Public hospital and university laboratories need to count the faint light of scintillation and luminescence assays in standard microplates. They want to load a batch in the evening and find it counted in the morning. The product is a microplate scintillation and luminescence counter with two detectors, standing on its own cooling cart.

The laboratories buy by tender and use plates from whichever supplier won the last one, so any plate to the standard must run. Their own technicians move the set between rooms and service it with hand tools. They must be able to part the counter from its cooler without a refrigeration engineer. Room lights stay on during counting. Each result must stay tied to its plate.

The maker is an instrument builder with machining, sheet-metal, finishing, wiring and assembly shops. It has regular suppliers of castings, mouldings, profiles, rubber, optics, electronics, motion parts and refrigeration.

| Need | Target or limit |
|---|---|
| Yearly volume | 150 |
| Plates | 96 wells, ANSI/SLAS 1 to 4: 127.76 × 85.48 × 14.35 mm, wells 9 mm apart; up to 0.15 kg filled |
| Unattended batch | at least 15 plates |
| Reach | every well, detector centred within 0.2 mm |
| Stray light | no countable rise with room lights on |
| Sample temperature | held anywhere from 19 to 35 °C, in a room at 15 to 30 °C |
| Supply | 230 V, 1,290 W |
| Safety | IEC 61010-1 |
| Standing space, leads included | 1,500 × 1,050 mm |
| Doorway, leads tied in | 900 mm clear |
| Height of hands when loading | at most 1,450 mm |
| Mass of the set | at most 210 kg |
| Side shelf for a printer, or someone leaning | 300 N |

---

Three demands pull against each other. Plates have to come and go by themselves, the detectors may see no room light, and each detector has to sit within 0.2 mm of a well's centre. I settle the plate's path first, because the chamber, the deck and the case follow from it.

**Getting a plate in and keeping the light out**

One stack that plates return to would need a second transport to bring them back over the top. I use two cassettes in line, 110 mm apart, with the same lift under each. Plates leave the first from below and enter the second from below. This reverses their order, so a bar code reader beside the path ties each result to its plate.

A cassette is 301 mm high and its lowest plate rests 19 mm up, so 19 plates fit inside. At 0.15 kg each, with a 0.25 kg weight on top, that is 3.1 kg or 30 N. Four pawls hold the stack. They reach 1.6 mm under a centred plate, and a rising plate pushes them aside. To give out a plate, the lift takes the stack's weight while two solenoids hold the pawls open.

With yoke and blades a lift raises about 35 N. On a Tr8 × 2 screw at 30 % efficiency that takes 35 × 2 / (2π × 0.3) = 37 N mm, against 106 at the 100 N its NEMA 17 stepper is rated for. The thread's slope is 2 / (π × 7) = 0.09, below the friction of brass on steel, so the stack stays up without a brake.

One long pair of belts into the chamber would lie across the port, and no shutter could close on it. I split the conveyor into two loops, with 40 mm between the facing shafts, and drop a blade between them. When a plate's centre leaves the last outer shaft, its front edge is already 85.48 / 2 − 40 = 2.7 mm past the first inner one, so it cannot tip. The price is space: the blade passes the inner belts with 0.8 mm.

One motor turns both loops through a coupling belt outside the chamber. Its 0.3 N m at a pulley radius of 12.7 mm gives 24 N, and a plate drags with about 0.5 N. The rest is there for five belts, their beds and the bearings.

The blade closes against felt and laps the sill by 12 mm. Two spring plungers lay it there with 3 N each. Drag is 6 × (0.5 + 0.3) N of friction plus 0.7 N of weight, about 5.5 N. I ask for three times that, 17 N. The gear motor's 350 N mm on an 18 mm crank gives 19 N where the lever is longest.

**Two tubes over ninety-six wells**

Moving the plate both ways under a fixed head would need 127.76 + 90 = 218 mm of chamber width before any clearance. I let the belts index the rows and a cross slide carry the head, and 180 mm inside is enough.

The two photomultipliers stand 18 mm apart along the lane and 9 mm across it. In line at 18 mm, their 16 mm bores would leave a 2 mm wall; set diagonally they leave 4 mm. A plate then takes 52 stops: 44 with both tubes on a well and 8 with one. The head needs ±45 mm and has ±49.5. It weighs about 2 kg, so the cross screw's 50 N is ample.

The apertures are 7.2 mm over wells of 6.8, which is where the 0.2 mm goes. The lane leaves a plate 0.54 mm of play, too much. A leaf spring lays the plate against the far rail, and a solenoid lifts the spring off while the belts run. I estimate 1.1 N there, against about 0.5 N of friction.

The collimator comes down onto the plate. The tube block floats 1.6 mm under its yoke on two springs of 2.1 N/mm, set 1.5 mm short, so they press with 2 × 2.1 × 3.1 = 13 N besides the block's own 8 N. Plates of slightly different height seat alike.

**Cold, dark and dry**

The chamber's walls are 8 mm aluminium plate, butted on milled edges with black sealant, under a lid on a foam gasket. The openings have light traps of their own: a V-ring running on a bush at the drive shaft, rubber plugs with one hole for each lead, and a bend in the drain tube. The tubes' high voltage is on only while a sensor sees the shutter shut.

Refrigerant piped straight to the chamber would need a specialist whenever the counter leaves its cart. The cart chills glycol to between 8 and 12 °C instead, and one hose with a self-sealing twin coupling brings it up. With 10 mm of foam on most faces and 3 mm on the port wall, the walls pass about 0.43 × 3.5 + 0.07 × 12 = 2.3 W/K. From 15 to 35 °C that is 46 W, and the coil's heater gives 60. Leaks at the port and heat into the deck come on top, so this margin is thin.

The walls and rails stand on 6 mm of acetal, and the deck on six stainless posts, 20 mm thick and 67 mm long. Together the posts pass 6 × 16 × 0.000314 / 0.067 = 0.45 W/K; aluminium ones would pass ten times that.

**A cart that people lean on**

The top is 700 mm high, which puts the cassettes within reach of a standing user. The castors stand 800 mm apart across the cart. With 300 N on the shelf's edge and the wheels swivelled inward, the tipping moment is 300 × 0.50 = 150 N m. The set's weight, taken 20 mm off centre toward the shelf, resists with 1,766 × 0.34 = 600 N m. If an uneven floor lifts one castor, another can carry half of everything, the shelf's load included: 105 kg of its 150, or about 125 with that load on the shelf's corner.

Air for the condenser enters through a grille and duct at the rear and leaves through slots in the sides, so the cabinet's warm air is kept from going round again.

**Making 150 a year**

No moulding tool pays at this volume. Covers, cart and brackets are laser-cut and folded steel with clinch nuts, powder-coated where they show. Rails and cassette frames are milled from 6061 plate; the chamber's walls are cut from it and milled square. All are anodised. Guides, belt beds and tensioners are acetal. The trim is sawn from two extruded profiles. Motors, screws, linear guides, belts, supplies, computer and cooler are bought.

The moving head's leads roll in two loops of 30 mm radius, clipped at both ends, one on a tray and one in a trough. Mains wiring runs behind an earthed guard, so a loose wire cannot reach the glued-on trim. A switch under the cover cuts the drives and the high voltage, and the lifts and shutter halt while a cassette is off.

The cart is built first, then the chassis with its electrics. The deck is built on the bench, lifts, conveyor and chamber in that order, and set on its posts as one unit. Screws and nuts take only hex keys, spanners and a screwdriver. For service the hose is unplugged, and the cover comes off with its housing and only an earth lead attached. A rail slides off its shafts to change a belt.

**Against the brief**

- Batch: met, 19 plates against 15.
- Plates: met at the nominal size, missed at the largest. The standard lets a plate's long side reach 128.26 mm, which leaves 0.04 mm in the lane, so the largest plates are to be tested. Warmed from 20 to 35 °C, such a polystyrene plate grows by 128.26 × 0.00007 × 15 = 0.13 mm and the aluminium lane by only 0.04, so it jams. Lane and cassette openings must be wider before release; how much is to be worked out with the pawls' reach under the shortest plates. A plate passes 1.4 mm under the cassettes, so lids must be off.
- Reach: met for all 96 wells. The 0.2 mm is missed on the loosest plates, as ANSI/SLAS 4 lets a well's centre lie 0.35 mm from its place. Two wells under the tubes can be off in opposite directions, so on such plates each well needs a stop of its own, corrected to its measured place, and nothing measures the wells yet. On true plates it is to be tested. One whole motor step moves the belts 80 / 200 = 0.4 mm, so the driver must divide steps, and rows are reached by counting steps from a plate sensor, without an encoder.
- Stray light: to be tested.
- Temperature: to be tested, with the heater at 15 °C as the doubtful end. Its leaks are to be summed first; beyond 14 W the coil needs a stronger heater. At 19 °C in a room at 30 the walls let in 2.3 × 11 = 25 W, and what the coil can remove with glycol at 12 °C is still to be worked out.
- Supply: met. Compressor 650 W, pump 60, computer 150, monitor 25 and the two supplies about 235 make 1,120 W.
- IEC 61010-1: to be tested.
- Standing space: met in width, not yet shown in depth, 1,351 × 1,043 mm with the keyboard drawer open. Hanging free, the counter's mains lead and the pump relay's control lead would make the depth about 1,140 mm. They are cut short, and a clip on the rear lip of the cart's top keeps them within 50 mm behind the cart's glands. Measured from the drawer's front, which lies 4 mm behind the trim's when shut, that makes 783 + 210 + 50 = 1,043 mm. The supply lead, which the model leaves out, comes with a plug angled downward and should hang within the same 50 mm. Only 7 mm are left, so this is to be measured, and the drawer's travel shortened if a lead stands out further.
- Doorway: met, 787 mm over the rigid parts and 837 with the leads' 50.
- Hands: met, about 1,280 mm, provided the front cassette comes off before the rear one.
- Mass: met by estimate, about 180 kg; to be weighed.
- Shelf: met for 300 N spread over it. On an outer corner one bracket's flange would bend to about 200 MPa in 3 mm steel, near its yield. People lean there, so the brackets are folded from 4 mm, which brings it down to 200 × (3 / 4)² = 113 MPa. Spread, the load gives each bracket 150 × 0.19 = 29 N m instead of 136, so about 24 MPa. The corner case is to be load-tested.
- Volume: met with the processes above.

The model doesn't yet have the wider lane and cassette openings.

design.py (build123d, millimetres) builds the pieces and their assembly, and ends with product, the parts list, where each made piece names the folder of its shop programs. Its other words: bodies: what moves as one, the first standing still; joins: how the copies of a body hold; joints: a tree, each at 0 in the pose drawn; stops: copies that meet at the end of a range; loops: pins that close a linkage; couples: gears, screws, belts and cables; followers: pushed along until they touch; springs: their two ends; cables: drawn only; order: each copy with the way it comes from, and how far; show: about six seconds of the product at work; bends: pressed aside as the other moves; carries: the load of its use; yearly: how many are made in a year; spec: the ratings, loads, sizes and flows of such a product; drives: what moves each axis; tools: tool points with their payload. Part 1 of 6:

FILE: design.py
"""Microplate scintillation and luminescence counter with two detectors, on its cooling cart.

The front is -x, the rear +x. Plates go from the front cassette along two belt loops,
through a shutter, under the detector head, and back into the rear cassette.
"""

import math
from contextlib import contextmanager
from functools import cache

from build123d import *


UP, DOWN, FRONT, REAR, NEAR, FAR = (0, 0, 1), (0, 0, -1), (-1, 0, 0), (1, 0, 0), (0, -1, 0), (0, 1, 0)
SIDES = (-1, 1)
THIN, SHEET, HEAVY, PLATE = 1.5, 2, 3, 8  # stock thicknesses; metal is bent to an inside radius of one thickness
PITCH = {3: 0.5, 4: 0.7, 5: 0.8, 6: 1, 8: 1.25}
CLEAR = {3: 3.4, 4: 4.5, 5: 5.5, 6: 6.6, 8: 9}
CLINCH_HOLE = {3: 4.2, 4: 5.4, 5: 6.4, 6: 8.7}  # every thread in folded sheet is a self-clinching nut
LEAD_IN = 0.5
DOWEL_DEPTH, SLIP_BORE = 7.5, 3.05  # for 3 mm pins
SEAT = {3: 2.98, 4: 3.98, 8: 7.97, 16: 15.99}  # reamed or bored for what is pressed in


def corners(a, b, x=0, y=0):
    """The four points a and b to either side of x and y."""
    return [(x + i * a, y + j * b) for i in SIDES for j in SIDES]


# ---- Cart; heights from the floor
CART_H = 700
TOP_L, TOP_W, TOP_LIP = 752, 970, 32
BASE_L, BASE_W, BASE_LIP, BASE_Z = 734, 962, 18, 131
CABINET_L, CABINET_W = BASE_L - 2 * SHEET, BASE_W - 2 * SHEET
SIDE_Z = BASE_Z + 2 * SHEET
SIDE_H, SIDE_FLANGE = CART_H - SHEET - SIDE_Z, 30
TOP_SCREWS = corners(245, 462)
VENT_L, VENT_W, VENT_PITCH, VENT_ROWS, VENT_Z, VENT_X = 49, 3.2, 6.35, 23, 358, (130, 216, 302)
SPARE_HOLES = ((254, 234), (344, 234))
PANEL_W, PANEL_Z, PANEL_H = 948, 150, 516  # front and rear panels
PANEL_SCREWS = [(s * 463, z) for s in SIDES for z in (180, 408, 636)]
GRILLE_SLOT, GRILLE_PITCH, GRILLE_COUNT, GRILLE_Z = (110, 6), (116, 12), (2, 19), 273  # the condenser's air inlet
DUCT_L, DUCT_W, DUCT_H = 137, 240, 236  # from the grille to the fins
CART_INLET, CART_OUTLETS, GLAND_D = (300, 560), {"counter": (-300, 520), "monitor": (-340, 520), "cooler": (-260, 470)}, 12
JUNCTION_AT, JUNCTION_L, JUNCTION_W, JUNCTION_H, JUNCTION_SCREWS = (120, 560), 120, 80, 50, 45
PANEL_EARTH, BASE_EARTH = (250, 510), (190, 80)
RELAY_AT, RELAY_L, RELAY_W, RELAY_H, RELAY_SCREWS = (120, 470), 60, 45, 29, 23.8
CHANNEL_W, CHANNEL_H = 100, 20
CASTORS = corners(268, 400)
CASTOR_TURNS, PEDAL_TILTS = (123, 70, 137, 200), (-25, 25, 25, 25)
CASTOR_H, WHEEL_D, WHEEL_W, CASTOR_TRAIL, CASTOR_BOLTS = 128, 100, 38, 38, (30, 40)
STIFFENER_L, STIFFENER_W, STIFFENER_H = 890, 60, 25
STOP_RAIL_W, STOP_RAIL_H = 10, 5
SHELF_L, SHELF_W, SHELF_H, SHELF_Z = 700, 386, 45, 667.5
BRACKET_X, BRACKET_Z, BRACKET_L, BRACKET_T, BRACKET_FLANGE, BRACKET_SCREWS_Z = 259, 510, 350, 4, 32, (530, 600)
UPRIGHT_W, UPRIGHT_Z, UPRIGHT_L = 34, 140, 548  # between two columns of vents
COOLER_AT, COOLER_BOLTS = (20, -180), (185, 145)
TANK_AT, TANK_BOLTS = (0, 230), (150, 70)
THERMOSTAT_AT, THERMOSTAT_THREAD, POCKET_L = (0, -45, 200), (20.96, 14), 150  # G1/2, in the tank's lid
CART_ELBOW, ELBOW_D, ELBOW_H, ELBOW_REACH, ELBOW_FLANGE, ELBOW_SCREWS, HOSE_D = (268, -385), 22, 19, 34, (50, 28), 20, 32
HOSE_BORE, COOLANT_D, COOLANT_APART = 20.5, 8, 10  # the hose is stretched onto the elbows, and holds a flow and a return tube
HOSE_CLIP_AT, HOSE_CLIP_W = 17, 9
HOSE_TIES, HOSE_TIE_W, HOSE_TIE_T = (0.76, 0.85), 4.8, 1.2  # as shares of the hose's length
CART_CLIP, CART_CLIP_AT = 11, (-258.5, 682)  # it holds the counter's mains lead and the pump relay's control lead to the top's rear lip

# ---- Case; heights from the chassis' underside
FOOT_H = 11
CASE_Z = CART_H + FOOT_H
FEET_X = (-315, 185)
FEET = [(x, y) for x in FEET_X for y in (-425, 60, 425)]
CHASSIS_X0, CHASSIS_X1, CHASSIS_W, CHASSIS_LIP = -372, 235, 924, 14.5
CASE_X, CASE_L, CASE_W = (CHASSIS_X0 + CHASSIS_X1) / 2, 610, 938
SKIRT_Z, BAND_Z, BAND_H, CASE_H = 15, 78, 30, 208
COVER_Z = BAND_Z + BAND_H
PLINTH_SCREWS, PLINTH_SCREW_Z = (-278, 0, 278), 9.5
NOSE_X, SEAM_X, BEZEL_X, BEZEL_TOP_X, BEZEL_FOOT_X = -398, -374.3, -396, -392, -391
BEZEL_SCREWS_Y, BEZEL_SCREWS_Z, BEZEL_LIP = (-430, -145, 145, 430), (86, 100), 14
BAND_DEPTH, BAND_WALL, RIB_W, RIB_H, RIBS, RIBS_END = 12, 1.8, 4.5, 2.2, 4, 43
BAND_END_L, BAND_GAP = 15, 0.5
COVER_SCREWS_Y, COVER_SCREW_Z, COVER_LIP = (-420, -150, 200, 420), 195, 20
BULKHEAD_Y, BULKHEAD_L, BULKHEAD_FLANGE, BULKHEAD_SCREWS, BULKHEAD_SCREW_Y = -31, 594, 18, (-270, 0, 270), 11
AIR_SLOT, AIR_PITCH, BULKHEAD_VENT = (60, 5), (70, 9), (-200, 100)
BULKHEAD_GROMMETS, GROMMET_D = ((20, 45), (170, 45), (170, 150)), 25
COVER_SWITCH_X, SWITCH_HOLES = 100, ((-11.1, -15), (11.1, -4.7))
DRAWER_Y, DRAWER_W, DRAWER_X, DRAWER_L, DRAWER_Z, DRAWER_H, DRAWER_TRAVEL = -245, 360, -394, 330, 27, 36, 210  # for a compact keyboard
SLIDE_L, SLIDE_T, SLIDE_H, SLIDE_X, SLIDE_Z, SLIDE_SCREWS = 300, 13, 27, -366, 46, (35, 265)
BAY_W, BAY_H, BAY_FOOT = DRAWER_W + 2 * SLIDE_T + 2 * SHEET, 77, 17
BAY_SCREWS = corners(125, BAY_W / 2 + 10)
COMPUTER_L, COMPUTER_W, COMPUTER_H, COMPUTER_SCREWS = 330, 340, 110, corners(125, 179)
DRIVES_W, DRIVES_Z, DRIVES_H = 160, 120, 66
SUPPLIES = {"24 V": ((60, -360), 159, 97, (58.5, 38.5), 7), "5 V": ((60, -235), 99, 82, (37, 31), 5)}  # place, length, width, screws, terminals
INLET_AT, INLET_CUT, INLET_SCREWS = (-300, 158), (27.5, 47.5), 20
PORTS_AT, PORTS_CUT, PORTS_SCREWS = (-385, 130), (70, 84), 42
FAN_S, FAN_T, FAN_SCREWS, CASE_FAN_AT = 80, 25, corners(35.75, 35.75), (-130, 75)
CHASSIS_EARTH, COVER_EARTH = (195, -300), (120, 435)  # the cover's stud has a twin in the floor below it
GUARD_Y, GUARD_SPAN, GUARD_H, GUARD_FOOT, GUARD_RETURN = -453, (-62, 232), 202, 18, 32
GUARD_SCREWS, GUARD_EARTH = [(x, 10) for x in (-40, 85, 210)], (190, 45)
MAINS_WIRE_D, MAINS_TIES = 2.5, ((182, INLET_AT[0], INLET_AT[1] + 12), (131, -384, 72))  # live and neutral are tied together near both their ends
BOARD_L, BOARD_W, BOARD_T, BOARD_HOLES = 160, 100, 1.6, corners(74, 44)
MOTION_BOARD_AT = (-120, 385)
SENSOR_LEADS = ("input home", "output home", "input eye", "output eye", "chamber eye", "shutter shut", "shutter open", "head home", "cross home")
CASSETTE_LEADS = ("input cassette", "output cassette")
MOTION_PLUGS = {  # the sockets on the motion board
    **{name: (22 * k - 55, -43) for k, name in enumerate(("input lift", "output lift", "conveyor", "head lift", "cross"))},
    **{name: (11.5 * k - 62, 43) for k, name in enumerate(SENSOR_LEADS)},
    **{name: (-73, 10 * k - 28) for k, name in enumerate(("latches", "plate clamp", "shutter", "fan", "readout", "high voltage"))},
    **{name: (12 * k + 47, -43) for k, name in enumerate(CASSETTE_LEADS)},
    "reader": (44, 43), "keypad": (59, 43), "supply": (72, -25), "cover switch": (72, -6), "computer": (73, 22)}

# ---- Upper housing; heights from the cover's top
HOUSING_Y0, HOUSING_Y1, HOUSING_H = -10, 466, 281
HOUSING_FRONT, HOUSING_REAR = (-192, -162), (236, 231)  # x at the foot and at the top
HOUSING_FLANGE = 14
HOUSING_SCREWS = [(x, y) for x in (-160, 20, 200) for y in (HOUSING_Y0 + 8, HOUSING_Y1 - 8)]
NICHE_X, NICHE_W = -144, 168
COVER_WINDOW, PANEL_WINDOW = (222, 6, 400), (-182, 205)  # rear, near and far edges of the opening under the housing; front and near edges of its bay for the panel
READOUT_AT, READOUT_CUT, KEYPAD_AT, CONTROL_WINDOW = (320, 170), (92, 45), (320, 100), (100, 52)
PANEL_GAP, PANEL_SPAN, PANEL_Y1, PANEL_TAPS = 11, (68, 204), 378, ((-122, 84), (-122, 164))  # the bracket for both, behind the front
HOUSING_ELBOW_Z, COUPLING_WINDOW = 200, (60, 38)

# ---- Microplate to ANSI/SLAS 1 to 4; its long side lies across the belts
MP_L, MP_W, MP_H, MP_FLANGE, MP_LEDGE, WELL_PITCH, WELL_D, WELL_DEPTH = 127.76, 85.48, 14.35, 6.1, 2.2, 9, 6.8, 11

# ---- Deck and conveyor; y from the middle of the belts, heights from the deck's top
LANE_Y, DECK_Z = 115, 788
DECK_X0, DECK_X1, DECK_Y0, DECK_Y1 = -366, 205, -120, 165
POSTS, POST_D, POST_THREAD = [(x, y) for x in (-350, -60, 185) for y in (-109, 150)], 20, 14
POST_L = DECK_Z - PLATE - CASE_Z - SHEET
LOOPS, LOOP_L, SHAFT_Z, SHAFT_D = {"outer": -253, "inner": -13}, 200, 79, 8
BELT_PITCH, BELT_W, PULLEY_TEETH = 5, 10, 16  # T5 belts
PULLEY_R = PULLEY_TEETH * BELT_PITCH / (2 * math.pi)
BELT_TOP = SHAFT_Z + PULLEY_R + 0.5
PULLEY_L, PULLEY_BELT, PULLEY_SCREW = 19, 5.75, 15.5  # from the pulley's nose
RAIL_L, RAIL_H, RAIL_Y, PLATE_LEAD = 224, 108, 64.15, 0.8  # the rails are set to a gauge plate
RAIL_FEET, RAIL_BED_SCREWS = (-70, 70), (80, 5)
BREAK_T, BREAK_W, STRIP_L, FOOT_THREAD = 6, 12, 170, 13  # acetal under rails and walls keeps their heat from the deck
PLATE_DATUM, RAIL_LEAD_HOLE = RAIL_Y - MP_L / 2, (-53, 25)  # a plate is counted against the far rail
LEAF_T, LEAF_W, LEAF_WAIST, LEAF_FOOT, LEAF_SCREWS = 0.5, 36, (12, 82), (10.5, 19.5), [(s * 10, 15) for s in SIDES]  # the spring that lays it there
LEAF_KNEE, LEAF_KNEE_ANGLE, LEAF_STAND, LEAF_FREE = 21, 15, 2, 6  # its arm is set 6 degrees toward the plate, and presses with 1.1 N
FINGER_X, FINGER_W, FINGER_L, FINGER_Z, CLAMP_NOTCH = 15, 6, 4, 96, 44  # at every row, each finger meets the flat of the flange or misses the plate
CLAMP_Z, CLAMP_GAP, CLAMP_STROKE, CLAMP_TENSIONER = 61, 1.7, 3, 45  # a solenoid lifts the fingers off while the belts run
STATION = 55  # either cassette from the middle of the outer loop
STATIONS = {"input": LOOPS["outer"] - STATION, "output": LOOPS["outer"] + STATION}
EYE_X, EYE_Z, EYE_L, EYE_RECESS, READER_NOTCH = 28, 100, 35, 0.5, (20, 14)
CHAMBER_EYE, CHAMBER_EYE_Y = (LOOPS["inner"], EYE_Z), 68  # it looks through the rail's notch
PRESENCE_X, PRESENCE_Z, PRESENCE_GAP = 12, 118, 0.8  # the sensors that find the cassettes
STOP_PLAY = 1.2  # a plate comes down clear of the stop pins from anywhere in the cassette
STOP_PIN_X, STOP_PIN_Z = STATION + MP_W / 2 + STOP_PLAY + 1.5, 97
BEARING_D, BEARING_W, SHAFT_GROUND = 16, 5, 7.99  # bearing 688; it slides off its shaft with the rail when a belt is changed
BED_L, BED_H = 170, 12
TENSIONER_D, TENSIONER_L, TENSIONER_THROW, TENSIONER_Z = 25, 14, 4.5, 58
COMB_L, COMB_T, COMB_Z, COMB_TOP, COMB_LEG = 228, 18, 89, 128.5, 76  # the cassettes' guides
COMB_PLAY, COMB_LEAD, COMB_FLOOR, COMB_NOTCH, COMB_SCREWS = 0.2, 2.3, 104, (22, 12.5), [(s * x, 97) for s in SIDES for x in (81, 92)]
SHAFT_END, DRIVE_END, DRIVE_FLAT, COUPLING_BELT_Y = 70, 135, 92, 107
DRIVE_MOTOR_Y, DRIVE_BRACKET_W, DRIVE_BRACKET_SCREWS = 160, 60, [(s * 20, -22) for s in SIDES]
ANGLE_W, ANGLE_L, ANGLE_H, ANGLE_SCREWS, ANGLE_SCREW_Z, ANGLE_HOLES = 36, 44, 22, 11, 14, (19, 34)
SOLENOID_AXIS, SOLENOID_STROKE, READER_Z = 8, 4, 90
MOTOR_S, MOTOR_PILOT, MOTOR_SCREWS = 42.3, 22, corners(15.5, 15.5)  # NEMA 17
NUT_SCREWS = corners(8 / math.sqrt(2), 8 / math.sqrt(2))
SENSOR_D, SENSOR_L, SENSOR_GAP = 5, 30, 1  # M5 x 0.5 barrels
HV_AT, HV_SCREWS = (70, 136), 44
DRAIN_X, DRAIN_D, TRAY_AT = 132, 8, (172, LANE_Y)  # the tray lies under the drain and the coolant socket

# ---- Lifts; the same yoke, rods and bushes carry both stacks and the head
YOKE_L, YOKE_W, YOKE_T, YOKE_GAP = 100, 46, 30, 8
ROD_D, ROD_L, ROD_X, BUSH_D, BUSH_SEAT, BUSH_L = 8, 96, 38, 15, 15.03, 24
HOME_X, BUMPER_X, LIFTER_SCREWS, FLOAT_SCREWS = -26, 22, 22, 17
FLOAT_BUSH_L, FLOAT_SLOT, FLOAT_LAND = 10, (7.2, 6.05), 6
FLOAT_SEAT, FLOAT_BUSH = 8, (8.03, 6.02)  # H7, from which a wrapped bush takes its bore; its outside as sold, and its bore as fitted
LIFT_STROKE, LIFTER_W, LIFTER_Z, LIFTER_TOP = 42, 90, 12, 90

# ---- Cassettes; heights from their underside
CASSETTE_L, CASSETTE_W, CASSETTE_H, FOOT_T, CROWN_T = 104, 156, 301, 30, 18
WINDOW_L, WINDOW_W, WINDOW_R, WINDOW_LEAD, FOOT_LEAD = 87, 128.3, 3.2, 2.5, 1.2  # the lead-in reaches out to the rods
TIE_RODS, GUIDE_RODS, CASSETTE_ROD_D, SOCKET = corners(47.5, 52), corners(32, 68.5), 5, 6
SURROUND_L, SURROUND_W, SURROUND_R = 103.6, 145.6, 9.5
FINGER_SLOT, WEIGHT_EARS = 56, (94, 40)
LATCH_Y, LATCH_Z, LATCH_TIP, LATCH_TAIL, PAWL_X, PAWL_BOSS = 70.5, 11, (8.2, 8), 7, 35, 3  # the tips reach 1.6 under a plate, and give way to a body over the narrowest flange of ANSI/SLAS 3
LATCH_TIE_L, LATCH_PIVOT_L = 80, 20
TORSION_WIRE, TORSION_R, TORSION_TURNS, TORSION_PITCH, TORSION_LEGS, TORSION_PRELOAD = 0.4, 2, 4, 0.42, (8, 7.5), 40  # 3 N mm shut, 5 open
PAWL_POCKET, TIE_CHANNEL, LATCH_POCKET_H, LATCH_POCKET_R, PUSHER_NOTCH = (30, 41, 15.5), 7.9, 21.8, 3.2, 8
LATCH_SWING = math.degrees(math.asin((LATCH_POCKET_H - LATCH_Z) / math.hypot(*LATCH_TIP)) - math.atan2(LATCH_TIP[1], LATCH_TIP[0]))
STACK_Z, STACK_PLATES = RAIL_H + LATCH_Z + LATCH_TIP[1], 4
HANDLE_H, HANDLE_PIVOT, LUG_SCREWS, RIVET_D, RIVET_HOLE = 12, 6, (-5, -13), 3.2, 3.4

# ---- Dark chamber, shutter and head; on the deck
CHAMBER_X0, CHAMBER_X1, CHAMBER_W, CHAMBER_H, LID_T = -138, 200, 196, 345, 6
INSIDE_X, INSIDE_W, CHAMBER_X, CHAMBER_L = CHAMBER_X0 + PLATE, CHAMBER_W - 2 * PLATE, (CHAMBER_X0 + CHAMBER_X1) / 2, CHAMBER_X1 - CHAMBER_X0
WALL_Y = (CHAMBER_W - PLATE) / 2
CORNER_SCREWS = [(x, z) for x in (CHAMBER_X0 + PLATE / 2, CHAMBER_X1 - PLATE / 2) for z in (30, 160, 315)]
EDGE_SCREWS = [CHAMBER_X + k * 130 for k in (-1, 0, 1)]
GASKET_T, GASKET_SET, FOAM_T, PORT_FOAM_T, PORT_FOAM_GAP = 2, 1.4, 10, 3, (68, 130)  # the gap is for the port, the outer belts and the cassettes' guides
PORT_W, PORT_Z, PORT_H, FELT_T, FELT_SPAN = 132, 90, 20, 1, (76, 180)
BLADE_W, BLADE_H, BLADE_T, BLADE_Z, BLADE_X, BLADE_BEVEL = 154, 98, 2, 78, INSIDE_X + FELT_T, (0.7, 30)  # shut, it laps the sill by 12
CRANK_R, CRANK_T, CRANK_Z = 18, 8, 152
GUIDE_Y, GUIDE_Z, GUIDE_S, GUIDE_H, GUIDE_SCREWS = 73, 87, 16, 103, [(s * 83, z) for s in SIDES for z in (132, 182)]
SHUTTER_SENSORS, SENSOR_WINDOW, GEAR_MOTOR_SCREWS = ((-45, 169.5), (45, 158.5)), (14, 40, 146), 8.5  # shut and open; the windows' width, height and middle
PRESSERS, PRESSER_L, PRESSER_PIN = [(s * 62, 120) for s in SIDES], 20, 1.5
HEAD_X, BRIDGE_Z, BRIDGE_L, BRIDGE_W, CROSS_TRAVEL, HEAD_STROKE = LOOPS["inner"], 280, 172, 65, 99, 17
MEMBER_X, MEMBER_W, MEMBER_H, MEMBER_SCREWS, MEMBER_GROOVE = 70, 20, 25, (6, 17), 1
GUIDEWAY_L, GUIDEWAY_W, GUIDEWAY_H, GUIDEWAY_SCREWS, CARRIAGE_SCREWS = 145, 12, 13, [25 * k - 62.5 for k in range(6)], (10, 7.5)
MEMBER_Z = BRIDGE_Z - GUIDEWAY_H + MEMBER_GROOVE - MEMBER_H
NUT_BLOCK_AT, NUT_BLOCK_W, NUT_BLOCK_T, NUT_BLOCK_H, NUT_BLOCK_SCREWS, CROSS_Z = (50, 24), 30, 12, 35, 9, 21
CROSS_AXIS = (HEAD_X + NUT_BLOCK_AT[0], BRIDGE_Z + PLATE + CROSS_Z)
CROSS_HOME, PROBE_AT, PROBE_L = (HEAD_X - 40, BRIDGE_Z + PLATE / 2), (70, 135), 100  # the probe's tip stands in the air over the middle of the lane
TUBES, TUBE_D, TUBE_L, TUBE_BORE, SOCKET_L, APERTURE = [(s * WELL_PITCH, s * WELL_PITCH / 2) for s in SIDES], 13.5, 71, 16, 28, 7.2
TUBE_SEAT, TUBE_SOCKET_D, SHIELD, WINDOW_RING = 14.2, 15, (15.8, 14.8, 63), (14, 9, 1)  # for glass of up to 14
BLOCK_L, BLOCK_W, BLOCK_H, CAP_T, FLOAT_GAP, FLOAT_TRAVEL = 45, 50, 98, 4, 10, 3.5
COLLIMATOR_T, COLLIMATOR_NOSE, COLLIMATOR_SEAT = 8, (40, 26, 4), 6
COLLIMATOR_SCREWS, COLLIMATOR_DOWELS = [(s * 15, -s * 19) for s in SIDES], [(s * 15, s * 19) for s in SIDES]
BLOCK_Z = BRIDGE_Z - YOKE_GAP - YOKE_T - FLOAT_GAP - CAP_T - BLOCK_H
COIL_Z, COIL_SCREWS, COIL_DEPTH, COIL_GAP = 255, corners(72, 50), 58, 5  # nylon spacers keep it off the wall
COIL_PORT_Z, COIL_PORTS = CASE_Z + CASE_H + HOUSING_ELBOW_Z - DECK_Z, [(s * 12, 0) for s in SIDES]  # flow and return
COOLANT_SOCKET, SOCKET_SCREWS, SOCKET_BOSS, COOLANT_NOSE, COUPLING_RISE = (64, 28, 20), 26, (16, 14), 10, 32  # the bosses reach through the wall to over the drip pan
FITTING_THREAD, FITTING_H, FITTING_INSERT = (9.73, 6), 21, 18.5  # G1/8 push-in fittings for the coil's stubs
CLIP_W, CLIP_T, CLIP_LEG, CLIP_Y, TUBE_CLIP, MOTOR_CLIP = 10, 1.2, 8, 17, 5, 6  # the head's leads are clipped at both ends of two rolling loops
LOOP_R, LOOP_Y, LOOP_END = 30, -21, -83  # a loop's middle goes half as far as the head
CLIP_POST_Z, CLIP_POST_L, BRIDGE_CLIP_X = 78, 30, -82  # the moving clips' screws, on the tube block and on the bridge
TUBE_LOOP = (HEAD_X + BLOCK_L / 2 + CLIP_POST_L + TUBE_CLIP / 2 + CLIP_T, BLOCK_Z + CLIP_POST_Z - TUBE_CLIP / 2 - CLIP_LEG)
MOTOR_LOOP = (HEAD_X + BRIDGE_CLIP_X - MOTOR_CLIP / 2 - CLIP_LEG, BRIDGE_Z + PLATE + MOTOR_CLIP / 2 + CLIP_T)
LEAD_TRAY_Z, LEAD_TRAY_SPAN, LEAD_TRAY_SCREWS, LOOP_LIP = 175, (34, 112), ((62, 162), (100, 162)), 14
TROUGH_Z, TROUGH_W, TROUGH_END, TROUGH_SCREWS = MOTOR_LOOP[1] - 2 * LOOP_R - MOTOR_CLIP / 2 - CLIP_T, 31, 30, ((-65, 247), (0, 247))
FEEDTHROUGH_D, FEEDTHROUGHS = 20, {"Tube": (103, 190), "Coil": (105, 300), "Drive": (-70, 128)}
PLUG_LEADS = {  # place and diameter of each lead in its plug
    "Tube": tuple((x, z, 2) for x, z in corners(2.5, 2.5)),
    "Coil": ((-3.5, 0, 3), (3.5, 0, 2.5)),
    "Drive": ((4, 3, 4), (-1, -2, 2.5), (-5.5, -2, 2.5), (-2, 4.5, 4), (-6.5, 2, 2.5), (3, -4, 1.5), (5, -4, 1.5))}
PULSE_BOARD_AT, STANDOFF_L, LABYRINTH_D = (-25, 200), 20, 14
PULSE_PLUGS = {"tube 1": (-70, 22), "tube 2": (-70, -22), "supply": (72, -22), "high voltage": (72, -4), "computer": (72, 14)}

# ---- What stands on the case
MONITOR_AT, MONITOR_W, MONITOR_H, MONITOR_T, MONITOR_Z = (93, -235), 374, 345, 31, 81
MONITOR_PIVOT, MONITOR_DRUM_R, MONITOR_DRUM_W = (67, 122), 36, 80
MONITOR_SEAM, MONITOR_SEAM_W, MONITOR_VENTS, MONITOR_VENT_PITCH = 26, 0.8, 36, 5.4
MOUSE_AT, KEYBOARD_AT, KEYBOARD_L, KEYBOARD_W = (-294, -434), (-198, -295), 350, 150
FERRITE_AT, FERRITE_WAY, FERRITE_D, FERRITE_L, MONITOR_LEAD_D = (303, -230, 783), (1, 0, -1), 14, 20, 6
FLAG_AT, FLAG_WAY, FLAG_L, FLAG_W, FLAG_T = (358, -230, 728), (5, 0, -6), 32, 14, 0.3
STANDARDS_AT, WALLET_AT, SOFTWARE_AT, MANUAL_AT, BINDER_AT = (-131, -430), (-2, -426), (60, -64), (-30, 105), (155, 130)


# ---- Features
def facing(point, way, x_dir=None):
    """A place whose z points along way."""
    return Location(Plane(origin=point, x_dir=x_dir, z_dir=way))


def block(xs, ys, zs, mode=Mode.ADD):
    with Locations((sum(xs) / 2, sum(ys) / 2, sum(zs) / 2)):
        Box(abs(xs[1] - xs[0]), abs(ys[1] - ys[0]), abs(zs[1] - zs[0]), mode=mode)


def about(size, middle=0):
    return middle - size / 2, middle + size / 2


def on_z(points, z):
    return [(x, y, z) for x, y in points]


def on_y(points, y):
    return [(x, y, z) for x, z in points]


def on_x(points, x):
    return [(x, y, z) for y, z in points]


def boss(points, way, d, height):
    with Locations(*[facing(p, way) for p in points]):
        Cylinder(d / 2, height, align=(Align.CENTER, Align.CENTER, Align.MIN))


def holes(points, way, d, depth, mouth=0):
    """Holes in the face that looks along way; mouth is the diameter of a 90 degree countersink or lead-in."""
    with Locations(*[facing(p, way) for p in points]):
        Cylinder(d / 2, depth, align=(Align.CENTER, Align.CENTER, Align.MAX), mode=Mode.SUBTRACT)
        if mouth:
            Cone(d / 2, mouth / 2, (mouth - d) / 2, align=(Align.CENTER, Align.CENTER, Align.MAX), mode=Mode.SUBTRACT)


def tapped(points, way, m, depth):
    """Blind threads, drilled three pitches deeper."""
    holes(points, way, m, depth)
    holes(points, way, round(m - PITCH[m], 1), depth + 3 * PITCH[m])


def slots(plane, size, pitch, count, depth):
    """A field of vent slots about the plane's origin."""
    with BuildSketch(plane) as field:
        with GridLocations(*pitch, *count):
            SlotOverall(*size)
    extrude(field.sketch, amount=depth, both=True, mode=Mode.SUBTRACT)


def window(plane, length, width, depth, radius=2):
    with BuildSketch(plane) as opening:
        RectangleRounded(length, width, radius)
    extrude(opening.sketch, amount=depth, both=True, mode=Mode.SUBTRACT)


def folded(points, t, radius=None):
    """The section of a folded strip: one face runs through points, and the metal lies to its left."""
    line, inside = [Vector(*p) for p in points], radius or t
    normals = [Vector(a.Y - b.Y, b.X - a.X).normalized() for a, b in zip(line, line[1:])]
    mitres = [normals[0], *[(m + n) / (1 + m.dot(n)) for m, n in zip(normals, normals[1:])], normals[-1]]
    other = [p + m * t for p, m in zip(line, mitres)]
    with BuildSketch() as strip:
        Polygon(*line, *other[::-1], align=None)
        for k in range(1, len(line) - 1):
            left = normals[k - 1].cross(normals[k]).Z > 0
            fillet(strip.vertices().sort_by_distance(line[k])[0], inside + t * left)
            fillet(strip.vertices().sort_by_distance(other[k])[0], inside + t * (not left))
    return strip.sketch


def flange(a, b, out, up, t, height=0, over=0, outline=None):
    """A square flange on the edge from a to b of a sheet's outer face, bent toward up.

    It is height tall outside, and over wider than its bend at each end; or its outer face runs on from b through outline."""
    a, b, out, up = Vector(a), Vector(b), Vector(out), Vector(up)
    revolve(Face(Wire.make_polygon([a, b, b + up * t, a + up * t])), Axis(a + up * 2 * t, out.cross(up)), 90)
    a, b, along = a + (out + up) * 2 * t, b + (out + up) * 2 * t, (b - a).normalized() * over
    leg = [a, b, *outline] if outline else [a - along, b + along, b + along + up * (height - 2 * t), a - along + up * (height - 2 * t)]
    extrude(Face(Wire.make_polygon(leg)), amount=t, dir=-out)


def tray(length, width, height, t, up):
    """A pan with closed corners; its outer face lies on z = 0 and its lips point up (1) or down (-1)."""
    a, b = length / 2 - 2 * t, width / 2 - 2 * t
    block((-a, a), (-b, b), (0, up * t))
    for s in SIDES:
        flange((-a, s * b, 0), (a, s * b, 0), (0, s, 0), (0, 0, up), t, height, over=2 * t)
        flange((s * a, -b, 0), (s * a, b, 0), (s, 0, 0), (0, 0, up), t, height, over=t - 0.2)


def leaning(ends, z, height=HOUSING_H):
    """The x of a leaning wall at height z."""
    return ends[0] + (ends[1] - ends[0]) * z / height


def wall_plane(ends, y, z, side):
    """The outer face of the housing's front (-1) or rear (1) at y and z, with its own y running up the wall."""
    rise = Vector(ends[1] - ends[0], 0, HOUSING_H).normalized()
    return Plane(origin=(leaning(ends, z), y, z), x_dir=(0, side, 0), z_dir=Vector(0, side, 0).cross(rise))


def upright(point, way):
    """A place whose z points along way and whose y points up."""
    return facing(point, way, Vector(UP).cross(Vector(way)))


# ---- Cart
def castor_bolts(x, y):
    return corners(*CASTOR_BOLTS, x, y)


@cache
def make_cart_base():
    with BuildPart() as base:
        tray(BASE_L, BASE_W, BASE_LIP, SHEET, 1)
        bolts = [p for castor in CASTORS for p in castor_bolts(*castor)] + corners(*COOLER_BOLTS, *COOLER_AT) + corners(*TANK_BOLTS, *TANK_AT)
        holes(on_z(bolts, 0), DOWN, CLEAR[8], SHEET)
        holes([(*BASE_EARTH, 0)], DOWN, CLEAR[4], SHEET)
    return base.part


@cache
def make_castor_channel():
    with BuildPart() as channel:
        with BuildSketch(Plane.XZ):
            add(folded([(CHANNEL_W / 2, -CHANNEL_H), (CHANNEL_W / 2, 0), (-CHANNEL_W / 2, 0), (-CHANNEL_W / 2, -CHANNEL_H)], HEAVY))
        extrude(amount=CABINET_W / 2, both=True)
        holes(on_z([p for _, y in CASTORS[:2] for p in castor_bolts(0, y)], 0), UP, CLEAR[8], HEAVY)
    return channel.part


@cache
def make_cart_side():
    a, top = CABINET_L / 2 - 2 * SHEET, SIDE_H - 2 * SHEET
    with BuildPart() as side:
        block((-a, a), (0, SHEET), (0, top))
        for s in SIDES:
            flange((s * a, 0, 0), (s * a, 0, top), (s, 0, 0), FAR, SHEET, SIDE_FLANGE)
            holes([(s * CABINET_L / 2, CABINET_W / 2 - y, z - SIDE_Z) for y, z in PANEL_SCREWS if y > 0], (s, 0, 0), CLINCH_HOLE[4], SHEET)
        flange((-a, 0, top), (a, 0, top), UP, FAR, SHEET, SIDE_FLANGE)
        holes([(x, CABINET_W / 2 - y, SIDE_H) for x, y in TOP_SCREWS if y > 0], UP, CLINCH_HOLE[5], SHEET)
        holes([(s * BRACKET_X, 0, z - SIDE_Z) for s in SIDES for z in BRACKET_SCREWS_Z], NEAR, CLEAR[6] + 0.4, SHEET)
        holes([(x, 0, z - SIDE_Z) for x, z in SPARE_HOLES], NEAR, CLEAR[4], SHEET)
        middle = (VENT_X[1], 0, VENT_Z - SIDE_Z + VENT_PITCH * (VENT_ROWS - 1) / 2)
        slots(Plane.XZ.shift_origin(middle), (VENT_L, VENT_W), (VENT_X[1] - VENT_X[0], VENT_PITCH), (len(VENT_X), VENT_ROWS), SHEET)
    return side.part


@cache
def make_side_upright():  # takes a shelf bracket's moment off the side
    with BuildPart() as channel:
        with BuildSketch():
            add(folded([(-UPRIGHT_W / 2, STIFFENER_H), (-UPRIGHT_W / 2, 0), (UPRIGHT_W / 2, 0), (UPRIGHT_W / 2, STIFFENER_H)], SHEET))
        extrude(amount=UPRIGHT_L)
        holes([(0, 0, z - UPRIGHT_Z) for z in BRACKET_SCREWS_Z], NEAR, CLINCH_HOLE[6], SHEET)
    return channel.part


@cache
def make_cart_top():
    with BuildPart() as top:
        tray(TOP_L, TOP_W, TOP_LIP, SHEET, -1)
        holes(on_z(TOP_SCREWS, 0), UP, CLEAR[5], SHEET)
        holes([(*CART_ELBOW, 0)], UP, ELBOW_D + 2.5, SHEET)
        holes([(CART_ELBOW[0] + s * ELBOW_SCREWS, CART_ELBOW[1], 0) for s in SIDES], UP, CLINCH_HOLE[3], SHEET)
        holes([(TOP_L / 2, CART_CLIP_AT[0], CART_CLIP_AT[1] - CART_H)], REAR, CLINCH_HOLE[4], SHEET)
    return top.part


@cache
def make_top_stiffener():
    with BuildPart() as stiffener:
        with BuildSketch(Plane.XZ):
            add(folded([(STIFFENER_W / 2, -STIFFENER_H), (STIFFENER_W / 2, 0), (-STIFFENER_W / 2, 0), (-STIFFENER_W / 2, -STIFFENER_H)], SHEET))
        extrude(amount=STIFFENER_L / 2, both=True)
    return stiffener.part


@cache
def make_stop_rail():
    with BuildPart() as rail:
        Box(STOP_RAIL_W, CABINET_W, STOP_RAIL_H)
    return rail.part


def cart_panel():
    """An end panel of the cabinet; its outer face lies on x = 0, the cabinet at -x."""
    b = CABINET_W / 2 - SIDE_FLANGE - 9
    block((-THIN, 0), about(PANEL_W), (2 * THIN, PANEL_H - 2 * THIN))
    flange((0, -b, 2 * THIN), (0, b, 2 * THIN), DOWN, FRONT, THIN, 20)
    flange((0, -b, PANEL_H - 2 * THIN), (0, b, PANEL_H - 2 * THIN), UP, FRONT, THIN, 20)
    holes([(0, y, z - PANEL_Z) for y, z in PANEL_SCREWS], REAR, CLEAR[4] + 0.5, THIN)


@cache
def make_cart_front():
    with BuildPart() as panel:
        cart_panel()
    return panel.part


def inlet_cutout(x, y, z, t):
    """For a C14 inlet to IEC 60320, in a wall that faces the rear."""
    window(Plane.YZ.offset(x).shift_origin((x, y, z)), *INLET_CUT, t)
    holes([(x, y + s * INLET_SCREWS, z) for s in SIDES], REAR, CLINCH_HOLE[3], t)


JUNCTION_HOLES = [(JUNCTION_AT[0] + s * JUNCTION_SCREWS, JUNCTION_AT[1]) for s in SIDES]
RELAY_HOLES = [(RELAY_AT[0] + s * RELAY_SCREWS, RELAY_AT[1]) for s in SIDES]


@cache
def make_cart_rear():
    with BuildPart() as panel:
        cart_panel()
        slots(Plane.YZ.shift_origin((0, COOLER_AT[1], GRILLE_Z - PANEL_Z)), GRILLE_SLOT, GRILLE_PITCH, GRILLE_COUNT, THIN)
        inlet_cutout(0, CART_INLET[0], CART_INLET[1] - PANEL_Z, THIN)
        holes([(0, y, z - PANEL_Z) for y, z in CART_OUTLETS.values()], REAR, GLAND_D + 0.3, THIN)
        holes([(0, y, z - PANEL_Z) for y, z in (*JUNCTION_HOLES, *RELAY_HOLES, PANEL_EARTH)], REAR, CLEAR[4], THIN)
    return panel.part


@cache
def make_air_duct():  # one half; it keeps the cabinet's warm air from going round through the condenser
    with BuildPart() as duct:
        with BuildSketch(Plane.YZ):
            add(folded([(DUCT_W / 2, 0.2), (DUCT_W / 2, DUCT_H / 2), (-DUCT_W / 2, DUCT_H / 2), (-DUCT_W / 2, 0.2)], THIN))
        extrude(amount=-DUCT_L)
    return duct.part


@cache
def make_shelf():
    with BuildPart() as shelf:
        tray(SHELF_L, SHELF_W, SHELF_H, THIN, -1)
    return shelf.part


@cache
def make_shelf_bracket():
    x, y, top = -BRACKET_FLANGE / 2 - BRACKET_T, -2 * BRACKET_T, SHELF_Z - THIN - BRACKET_Z - 2 * BRACKET_T
    with BuildPart() as bracket:
        with BuildSketch(Plane.YZ.offset(x)):
            Polygon((y, 0), (y, top), (-BRACKET_L, top), (-BRACKET_L, top - 20), (y - 20, 0), align=None)
        extrude(amount=BRACKET_T)
        flange((x, y, 0), (x, y, SHELF_Z - SHELF_H - BRACKET_Z - 4), FAR, REAR, BRACKET_T, BRACKET_FLANGE)
        flange((x, -BRACKET_L, top), (x, y - 5, top), UP, REAR, BRACKET_T, BRACKET_FLANGE)
        holes([(0, 0, z - BRACKET_Z) for z in BRACKET_SCREWS_Z], FAR, CLEAR[6] + 0.4, BRACKET_T)
    return bracket.part


# ---- Case
BAY_AT = (SLIDE_X + SLIDE_L / 2, DRAWER_Y)
BULKHEAD_HOLES = [(CASE_X + x, BULKHEAD_Y + BULKHEAD_SCREW_Y) for x in BULKHEAD_SCREWS]  # the cover is screwed to the front two
DRAWER_WINDOW = (BAY_W, DRAWER_H + 4, DRAWER_Z + DRAWER_H / 2)


def shifted(points, at):
    return [(a + at[0], b + at[1]) for a, b in points]


def across_x(x, y, z):
    return Plane(origin=(x, y, z), x_dir=FAR, z_dir=REAR)


GUARD_HOLES = shifted(GUARD_SCREWS, (0, GUARD_Y))


@cache
def make_chassis():
    x0, x1, b = CHASSIS_X0 + 2 * SHEET, CHASSIS_X1 - 2 * SHEET, CHASSIS_W / 2 - 2 * SHEET
    wide, waist = CASE_W / 2 - THIN - 1.5, CASE_W / 2 - BAND_DEPTH - 1.5
    with BuildPart() as chassis:
        block((x0, x1), (-b, b), (0, SHEET))
        for s in SIDES:  # the plinth
            flange((x0, s * b, 0), (x1, s * b, 0), (0, s, 0), UP, SHEET, CHASSIS_LIP, over=2 * SHEET)
            holes([(CASE_X + x, s * CHASSIS_W / 2, PLINTH_SCREW_Z) for x in PLINTH_SCREWS], (0, s, 0), CLEAR[3], SHEET)
        for x, face, way, top in ((x0, CHASSIS_X0, FRONT, CASE_H - THIN), (x1, CHASSIS_X1, REAR, CASE_H - 3.5)):  # the end walls, notched for skirts and bands
            edge = [(b, 5.5), (b - 3, 5.5), (b - 3, 20), (wide, 20), (wide, BAND_Z - 4), (waist, BAND_Z - 4), (waist, COVER_Z + 2), (wide, COVER_Z + 2), (wide, top)]
            flange((x, -b, 0), (x, b, 0), way, UP, SHEET, outline=on_x(edge + [(-y, z) for y, z in edge[::-1]], face))
        # floor
        holes(on_z(FEET, 0), DOWN, CLINCH_HOLE[6], SHEET)
        holes(on_z(shifted(POSTS, (0, LANE_Y)), 0), DOWN, CLEAR[6], SHEET)
        holes(on_z(shifted(BAY_SCREWS, BAY_AT), 0), DOWN, CLINCH_HOLE[4], SHEET)
        holes(on_z(shifted(BOARD_HOLES, MOTION_BOARD_AT), 0), DOWN, CLINCH_HOLE[3], SHEET)
        holes(on_z([*BULKHEAD_HOLES, *GUARD_HOLES, CHASSIS_EARTH, COVER_EARTH], 0), DOWN, CLEAR[4], SHEET)
        slots(Plane.XY.shift_origin((*BAY_AT, 0)), AIR_SLOT, AIR_PITCH, (2, 12), SHEET)
        holes(on_z([p for at, _, _, screws, _ in SUPPLIES.values() for p in corners(*screws, *at)], 0), DOWN, CLEAR[3], SHEET)
        # front wall
        window(across_x(CHASSIS_X0, DRAWER_Y, DRAWER_WINDOW[2]), *DRAWER_WINDOW[:2], SHEET)
        window(across_x(CHASSIS_X0, DRAWER_Y, DRIVES_Z + DRIVES_H / 2), DRIVES_W + 2, DRIVES_H + 2, SHEET)
        holes([(CHASSIS_X0, y, z) for y in BEZEL_SCREWS_Y for z in BEZEL_SCREWS_Z], FRONT, CLEAR[3], SHEET)
        # rear wall
        inlet_cutout(CHASSIS_X1, *INLET_AT, SHEET)
        window(across_x(CHASSIS_X1, *PORTS_AT), *PORTS_CUT, SHEET)
        holes([(CHASSIS_X1, PORTS_AT[0] + s * PORTS_SCREWS, PORTS_AT[1]) for s in SIDES], REAR, CLINCH_HOLE[3], SHEET)
        holes([(CHASSIS_X1, y, COVER_SCREW_Z) for y in COVER_SCREWS_Y], REAR, CLINCH_HOLE[4], SHEET)
        holes(on_x(shifted(FAN_SCREWS, CASE_FAN_AT), CHASSIS_X1), REAR, CLEAR[4], SHEET)
        for y in (CASE_FAN_AT[0], MOTION_BOARD_AT[1]):
            slots(across_x(CHASSIS_X1, y, CASE_FAN_AT[1]), AIR_SLOT, AIR_PITCH, (1, 8), SHEET)
    return chassis.part


@cache
def make_bulkhead():
    top = CASE_H - THIN - SHEET
    with BuildPart() as bulkhead:
        with BuildSketch(Plane.YZ):
            add(folded([(BULKHEAD_FLANGE, top), (0, top), (0, 0), (BULKHEAD_FLANGE, 0)], SHEET))
        extrude(amount=BULKHEAD_L / 2, both=True)
        holes([(x, BULKHEAD_SCREW_Y, 0) for x in BULKHEAD_SCREWS], DOWN, CLINCH_HOLE[4], SHEET)
        holes([(x, BULKHEAD_SCREW_Y, top) for x in BULKHEAD_SCREWS[:2]], UP, CLINCH_HOLE[4], SHEET)
        slots(Plane.XZ.shift_origin((BULKHEAD_VENT[0] - CASE_X, 0, BULKHEAD_VENT[1])), AIR_SLOT, AIR_PITCH, (2, 8), SHEET)
        holes([(x - CASE_X, 0, z - SHEET) for x, z in BULKHEAD_GROMMETS], NEAR, GROMMET_D, SHEET)
        holes([(COVER_SWITCH_X - CASE_X + x, 0, top - 6 + z) for x, z in SWITCH_HOLES], NEAR, CLEAR[3], SHEET)
    return bulkhead.part


@cache
def make_mains_guard():  # an earthed wall between the mains wiring and the trim; its outer face lies on y = 0
    x0, x1, low = GUARD_SPAN[0] + 2 * THIN, GUARD_SPAN[1], 2 * THIN
    with BuildPart() as guard:
        block((x0, x1), (0, THIN), (low, GUARD_H))
        flange((x0, 0, low), (x1, 0, low), DOWN, FAR, THIN, GUARD_FOOT)
        flange((x0, 0, low), (x0, 0, GUARD_H), FRONT, FAR, THIN, GUARD_RETURN)
        holes(on_z(GUARD_SCREWS, 0), DOWN, CLINCH_HOLE[4], THIN)
        holes(on_y([GUARD_EARTH], 0), NEAR, CLEAR[4], THIN)
    return guard.part


@cache
def make_drawer_bay():
    b = BAY_W / 2
    with BuildPart() as bay:
        with BuildSketch(Plane.YZ):
            add(folded([(b + BAY_FOOT, SHEET), (b, SHEET), (b, BAY_H), (-b, BAY_H), (-b, SHEET), (-b - BAY_FOOT, SHEET)], SHEET))
        extrude(amount=SLIDE_L / 2, both=True)
        holes(on_z(BAY_SCREWS, 0), DOWN, CLEAR[4], SHEET)
        holes(on_z(COMPUTER_SCREWS, BAY_H), UP, CLINCH_HOLE[4], SHEET)
        for s in SIDES:
            holes([(x - SLIDE_L / 2, s * b, SLIDE_Z - SHEET) for x in SLIDE_SCREWS], (0, s, 0), CLEAR[4], SHEET)
    return bay.part


@cache
def make_drawer():
    b, x0 = DRAWER_W / 2 - 2 * THIN, 2 * THIN
    with BuildPart() as drawer:
        block((x0, DRAWER_L - x0), (-b, b), (0, THIN))
        for s in SIDES:
            flange((x0, s * b, 0), (DRAWER_L - x0, s * b, 0), (0, s, 0), UP, THIN, DRAWER_H - 3)
            holes([(SLIDE_X - DRAWER_X + x, s * DRAWER_W / 2, SLIDE_Z - DRAWER_Z) for x in SLIDE_SCREWS], (0, s, 0), CLEAR[4], THIN)
        flange((x0, -b, 0), (x0, b, 0), FRONT, UP, THIN, DRAWER_H, over=BAY_W / 2 - b - 1.5)
        flange((DRAWER_L - x0, -b, 0), (DRAWER_L - x0, b, 0), REAR, UP, THIN, DRAWER_H - 3)
        slots(across_x(0, 0, DRAWER_H / 2 + 2), (110, 16), (0, 0), (1, 1), THIN)  # finger pull
    return drawer.part


SKIRT_STEP = (CASE_W - CHASSIS_W) / 2 + SHEET


@cache
def make_skirt():
    with BuildPart() as skirt:
        with BuildSketch(Plane.YZ):
            add(folded([(BAND_DEPTH + 1, BAND_Z), (0, BAND_Z), (0, SKIRT_Z), (SKIRT_STEP, SKIRT_Z), (SKIRT_STEP, 4.5)], THIN))
        extrude(amount=CASE_L / 2, both=True)
        holes([(x, SKIRT_STEP, PLINTH_SCREW_Z) for x in PLINTH_SCREWS], NEAR, CLINCH_HOLE[3], THIN)
    return skirt.part


def bezel(root, tip, up):
    """A leaning pan from the band's edge (root) up (1) or down (-1) to tip, with a lip behind the band."""
    b, lip = CASE_W / 2 - 2 * THIN, CHASSIS_X0 - THIN
    points = [(SEAM_X, tip[1]), tip, root, (lip, root[1]), (lip, root[1] - up * BEZEL_LIP)]
    extrude(Plane.XZ * folded(points[::up], THIN), amount=b, both=True)
    rise = (Vector(tip[0], 0, tip[1]) - Vector(root[0], 0, root[1])).normalized()
    inward = Vector(abs(rise.Z), 0, -up * rise.X)
    low, high = Vector(root[0], 0, root[1]) + rise * 3.5, Vector(tip[0], 0, tip[1]) - rise * 3.5
    for s in SIDES:
        block((lip - THIN, CHASSIS_X0), (s * (b - 16), s * b), (root[1] + up * THIN, root[1] - up * BEZEL_LIP), Mode.SUBTRACT)
        block((tip[0] + 4, SEAM_X), (s * b, s * (b + THIN - 0.2)), (tip[1], tip[1] - up * THIN))
        end = [(tip[0] + 2 * THIN, tip[1]), (SEAM_X, tip[1]), (SEAM_X, root[1]), (root[0] + 2 * THIN + 0.3, root[1])]
        flange(low + Vector(0, s * b, 0), high + Vector(0, s * b, 0), (0, s, 0), inward, THIN, outline=on_y(end, s * CASE_W / 2))
    holes([(lip, y, BEZEL_SCREWS_Z[up > 0]) for y in BEZEL_SCREWS_Y], FRONT, CLINCH_HOLE[3], THIN)


def bezel_window(root, tip, z, length, width):
    x = root[0] + (tip[0] - root[0]) * (z - root[1]) / (tip[1] - root[1])
    window(Plane(origin=(x, DRAWER_Y, z), x_dir=FAR, z_dir=(1, 0, -(tip[0] - root[0]) / (tip[1] - root[1]))), length, width, 2 * THIN)


@cache
def make_upper_bezel():
    root, tip = (BEZEL_X, COVER_Z), (BEZEL_TOP_X, CASE_H)
    with BuildPart() as upper:
        bezel(root, tip, 1)
        bezel_window(root, tip, DRIVES_Z + DRIVES_H / 2, DRIVES_W + 2, DRIVES_H + 2)  # for the computer's drives
    return upper.part


@cache
def make_lower_bezel():
    root, tip = (BEZEL_X, BAND_Z), (BEZEL_FOOT_X, SKIRT_Z)
    with BuildPart() as lower:
        bezel(root, tip, -1)
        bezel_window(root, tip, DRAWER_WINDOW[2], *DRAWER_WINDOW[:2])  # for the keyboard drawer
    return lower.part

def band_outline():
    """The ribbed trim's section: depth from the ribs' crests, and height from its middle."""
    step, web, h = (BAND_H - RIB_W) / (RIBS - 1), RIB_H + BAND_WALL, BAND_H / 2
    grooves = [p for k in range(RIBS - 1) for z in [-h + RIB_W + k * step] for p in ((0, z), (RIB_H, z + 0.5), (RIB_H, z + step - RIB_W - 0.5), (0, z + step - RIB_W))]
    return [(0, -h), *grooves, (0, h), (BAND_DEPTH, h), (BAND_DEPTH, h - BAND_WALL), (web, h - BAND_WALL), (web, BAND_WALL - h), (BAND_DEPTH, BAND_WALL - h), (BAND_DEPTH, -h)]


SIDE_BAND_L, PLAIN_BAND_L, FRONT_BAND_L, CORNER_BAND_L = RIBS_END - CASE_X + CASE_L / 2, CASE_X + CASE_L / 2 - RIBS_END - BAND_END_L - BAND_GAP, CASE_W + 2, SEAM_X - NOSE_X


def ribbed_band(length, mitres):
    with BuildPart() as band:
        with BuildSketch(Plane.YZ):
            Polygon(*band_outline(), align=None)
        extrude(amount=length)
        for x, s in ((0, 1), (length, -1))[:mitres]:
            split(bisect_by=Plane(origin=(x, 0, 0), z_dir=(s, -1, 0)))
    return band.part


@cache
def make_side_band():
    return ribbed_band(SIDE_BAND_L, 0)


@cache
def make_corner_band():
    return ribbed_band(CORNER_BAND_L, 1)


@cache
def make_front_band():
    return ribbed_band(FRONT_BAND_L, 2)


@cache
def make_plain_band(length):
    with BuildPart() as band:
        block((0, length), (0, BAND_DEPTH), about(BAND_H))
        block((0, length), (SHEET, BAND_DEPTH), about(BAND_H - 2 * SHEET), Mode.SUBTRACT)
    return band.part


@cache
def make_cover():
    b, low, x0, x1 = CASE_W / 2, COVER_Z - CASE_H, CASE_X - CASE_L / 2, CASE_X + CASE_L / 2
    with BuildPart() as cover:
        with BuildSketch(Plane.YZ.offset(x0)):
            add(folded([(b, low), (b, 0), (-b, 0), (-b, low)], THIN))
        extrude(amount=CASE_L - 2 * THIN)
        for s in SIDES:
            block((x1 - 2 * THIN, x1), (s * b, s * (b - THIN)), (low, -2 * THIN))
        flange((x1 - 2 * THIN, 2 * THIN - b, 0), (x1 - 2 * THIN, b - 2 * THIN, 0), REAR, DOWN, THIN, COVER_LIP)
        holes([(x1, y, COVER_SCREW_Z - CASE_H) for y in COVER_SCREWS_Y], REAR, CLEAR[4] + 0.5, THIN)
        with BuildSketch() as opening:  # for the cassettes and the chamber
            front, (rear, near, far) = STATIONS["input"] - CASSETTE_L / 2 - 2, COVER_WINDOW
            (y0, y1), (bay_x, bay_y), x = about(CASSETTE_W + 4, LANE_Y), PANEL_WINDOW, NICHE_X - 4
            Polygon((front, y0), (x, y0), (x, near), (rear, near), (rear, far), (bay_x, far), (bay_x, bay_y), (x, bay_y), (x, y1), (front, y1), align=None)
            fillet(opening.vertices(), 3)
        extrude(amount=-THIN, mode=Mode.SUBTRACT)
        holes(on_z(HOUSING_SCREWS, 0), UP, CLEAR[3] + 0.4, THIN)
        holes(on_z([*BULKHEAD_HOLES[:2], COVER_EARTH], 0), UP, CLEAR[4], THIN)
    return cover.part


@cache
def make_housing_hood():
    x0, x1 = HOUSING_FRONT[0], HOUSING_REAR[0]
    with BuildPart() as hood:
        with BuildSketch(Plane.YZ.offset(x0)):
            add(folded([(HOUSING_Y1 - HOUSING_FLANGE, 0), (HOUSING_Y1, 0), (HOUSING_Y1, HOUSING_H), (HOUSING_Y0, HOUSING_H), (HOUSING_Y0, 0), (HOUSING_Y0 + HOUSING_FLANGE, 0)], THIN))
        extrude(amount=x1 - x0)
        with BuildSketch(Plane.XZ):  # front and rear lean in between the bends
            edges = [[(leaning(ends, min(max(z, 2 * THIN), HOUSING_H - 2 * THIN)), z) for z in (0, 2 * THIN, HOUSING_H - 2 * THIN, HOUSING_H)] for ends in (HOUSING_FRONT, HOUSING_REAR)]
            Polygon(*edges[1], *edges[0][::-1], align=None)
        extrude(amount=2 * HOUSING_Y1, both=True, mode=Mode.INTERSECT)
        window(Plane.XY.offset(HOUSING_H).shift_origin((NICHE_X - 30, LANE_Y, HOUSING_H)), 60, NICHE_W, THIN, THIN)
        holes(on_z(HOUSING_SCREWS, 0), DOWN, CLINCH_HOLE[3], THIN)
    return hood.part


def panel_edge(ends, y, side):
    """Where an end panel meets the hood's near (-1) or far (1) wall, from the top down, clear of its bends."""
    steps = [(2, HOUSING_H - THIN - 0.2), (0, HOUSING_H - THIN - 2.2), (0, 4), (2, 2), (HOUSING_FLANGE, 2), (HOUSING_FLANGE, 0.3)]
    return [(leaning(ends, z), y - side * (THIN + inset), z) for inset, z in steps]


@cache
def make_housing_front():
    low, high, back, b = 0.3, HOUSING_H - THIN - 0.2, NICHE_X + THIN, NICHE_W / 2
    inward = -wall_plane(HOUSING_FRONT, 0, 0, -1).z_dir
    with BuildPart() as front:
        block((NICHE_X, back), about(NICHE_W - 2 * THIN, LANE_Y), (low, high))  # the niche for the rear cassette
        for s, y in zip(SIDES, (HOUSING_Y0, HOUSING_Y1)):
            top, foot = [Vector(leaning(HOUSING_FRONT, z), LANE_Y + s * b, z) + inward * 2 * THIN for z in (high, low + 0.4)]
            wider = Vector(0, s * THIN, 0)
            flange((back, LANE_Y + s * (b - THIN), low), (back, LANE_Y + s * (b - THIN), high), (0, s, 0), FRONT, THIN, outline=[top + wider, foot + wider])
            flange(foot, top, -inward, (0, s, 0), THIN, outline=panel_edge(HOUSING_FRONT, y, s))
        for at in (READOUT_AT, KEYPAD_AT):
            window(wall_plane(HOUSING_FRONT, *at, -1), *CONTROL_WINDOW, 2 * THIN)
    return front.part


@cache
def make_housing_rear():
    face = wall_plane(HOUSING_REAR, LANE_Y, HOUSING_ELBOW_Z, 1)
    with BuildPart() as rear:
        outline = panel_edge(HOUSING_REAR, HOUSING_Y0, -1) + panel_edge(HOUSING_REAR, HOUSING_Y1, 1)[::-1]
        with BuildSketch(face):
            Polygon(*[face.to_local_coords(Vector(p)) for p in outline], align=None)
            RectangleRounded(*COUPLING_WINDOW, 8, mode=Mode.SUBTRACT)  # the hose's coupling passes with 5 to spare all round
        extrude(amount=-THIN)
        slots(wall_plane(HOUSING_REAR, READOUT_AT[0], HOUSING_ELBOW_Z, 1), AIR_SLOT, AIR_PITCH, (2, 8), 2 * THIN)
    return rear.part


def panel_plane(y, z):
    """The face that readout and keypad lie on."""
    return wall_plane(HOUSING_FRONT, y, z, -1).offset(-PANEL_GAP)


@cache
def make_panel_bracket():  # it stands on the chamber, so that the cover lifts off with no lead on it but its earth
    face, wall = panel_plane(0, 0), LANE_Y + CHAMBER_W / 2
    (x, low), (_, high) = PANEL_TAPS
    with BuildPart() as bracket:
        with BuildSketch(face):
            with Locations((-PANEL_Y1, PANEL_SPAN[0])):
                Rectangle(PANEL_Y1 - wall - 2 * SHEET, PANEL_SPAN[1] - PANEL_SPAN[0], align=(Align.MIN, Align.MIN))
        extrude(amount=-SHEET)
        a, b = [face.from_local_coords((-wall - 2 * SHEET, z, 0)) for z in PANEL_SPAN]
        edge = [(x - 24, b.Z - 2), (x - 20, high + 10), (x + 8, high + 10), (x + 8, low - 14)]
        flange(a, b, NEAR, -face.z_dir, SHEET, outline=on_y(edge, wall))
        holes(on_y(PANEL_TAPS, wall), NEAR, CLEAR[4], SHEET)
        window(panel_plane(*READOUT_AT), *READOUT_CUT, 2 * SHEET, 0.8)  # DIN 96 x 48 panel cut-out
        window(panel_plane(*KEYPAD_AT), 24, 10, 2 * SHEET)  # for the keypad's lead
    return bracket.part


# ---- Deck, conveyor and lifts
INNER_DRIVE_X, OUTER_DRIVE_X = LOOPS["inner"] - LOOP_L / 2, LOOPS["outer"] + LOOP_L / 2
COUPLING_TENSIONER = ((INNER_DRIVE_X + OUTER_DRIVE_X) / 2, TENSIONER_Z)
BED_SCREWS = [(s * RAIL_BED_SCREWS[0], RAIL_BED_SCREWS[1]) for s in SIDES]
RAIL_MIDDLE = RAIL_Y + PLATE / 2
RAIL_SCREWS = [(middle + x, s * RAIL_MIDDLE) for middle in LOOPS.values() for x in RAIL_FEET for s in SIDES]
WALL_SCREWS = [(x, s * WALL_Y) for s in SIDES for x in EDGE_SCREWS]
SOLENOID_Z = RAIL_H + LATCH_Z - LATCH_TAIL - SOLENOID_AXIS
ANGLE_PLACES = ((-STATION, SOLENOID_Z), (0, READER_Z), (STATION, SOLENOID_Z))
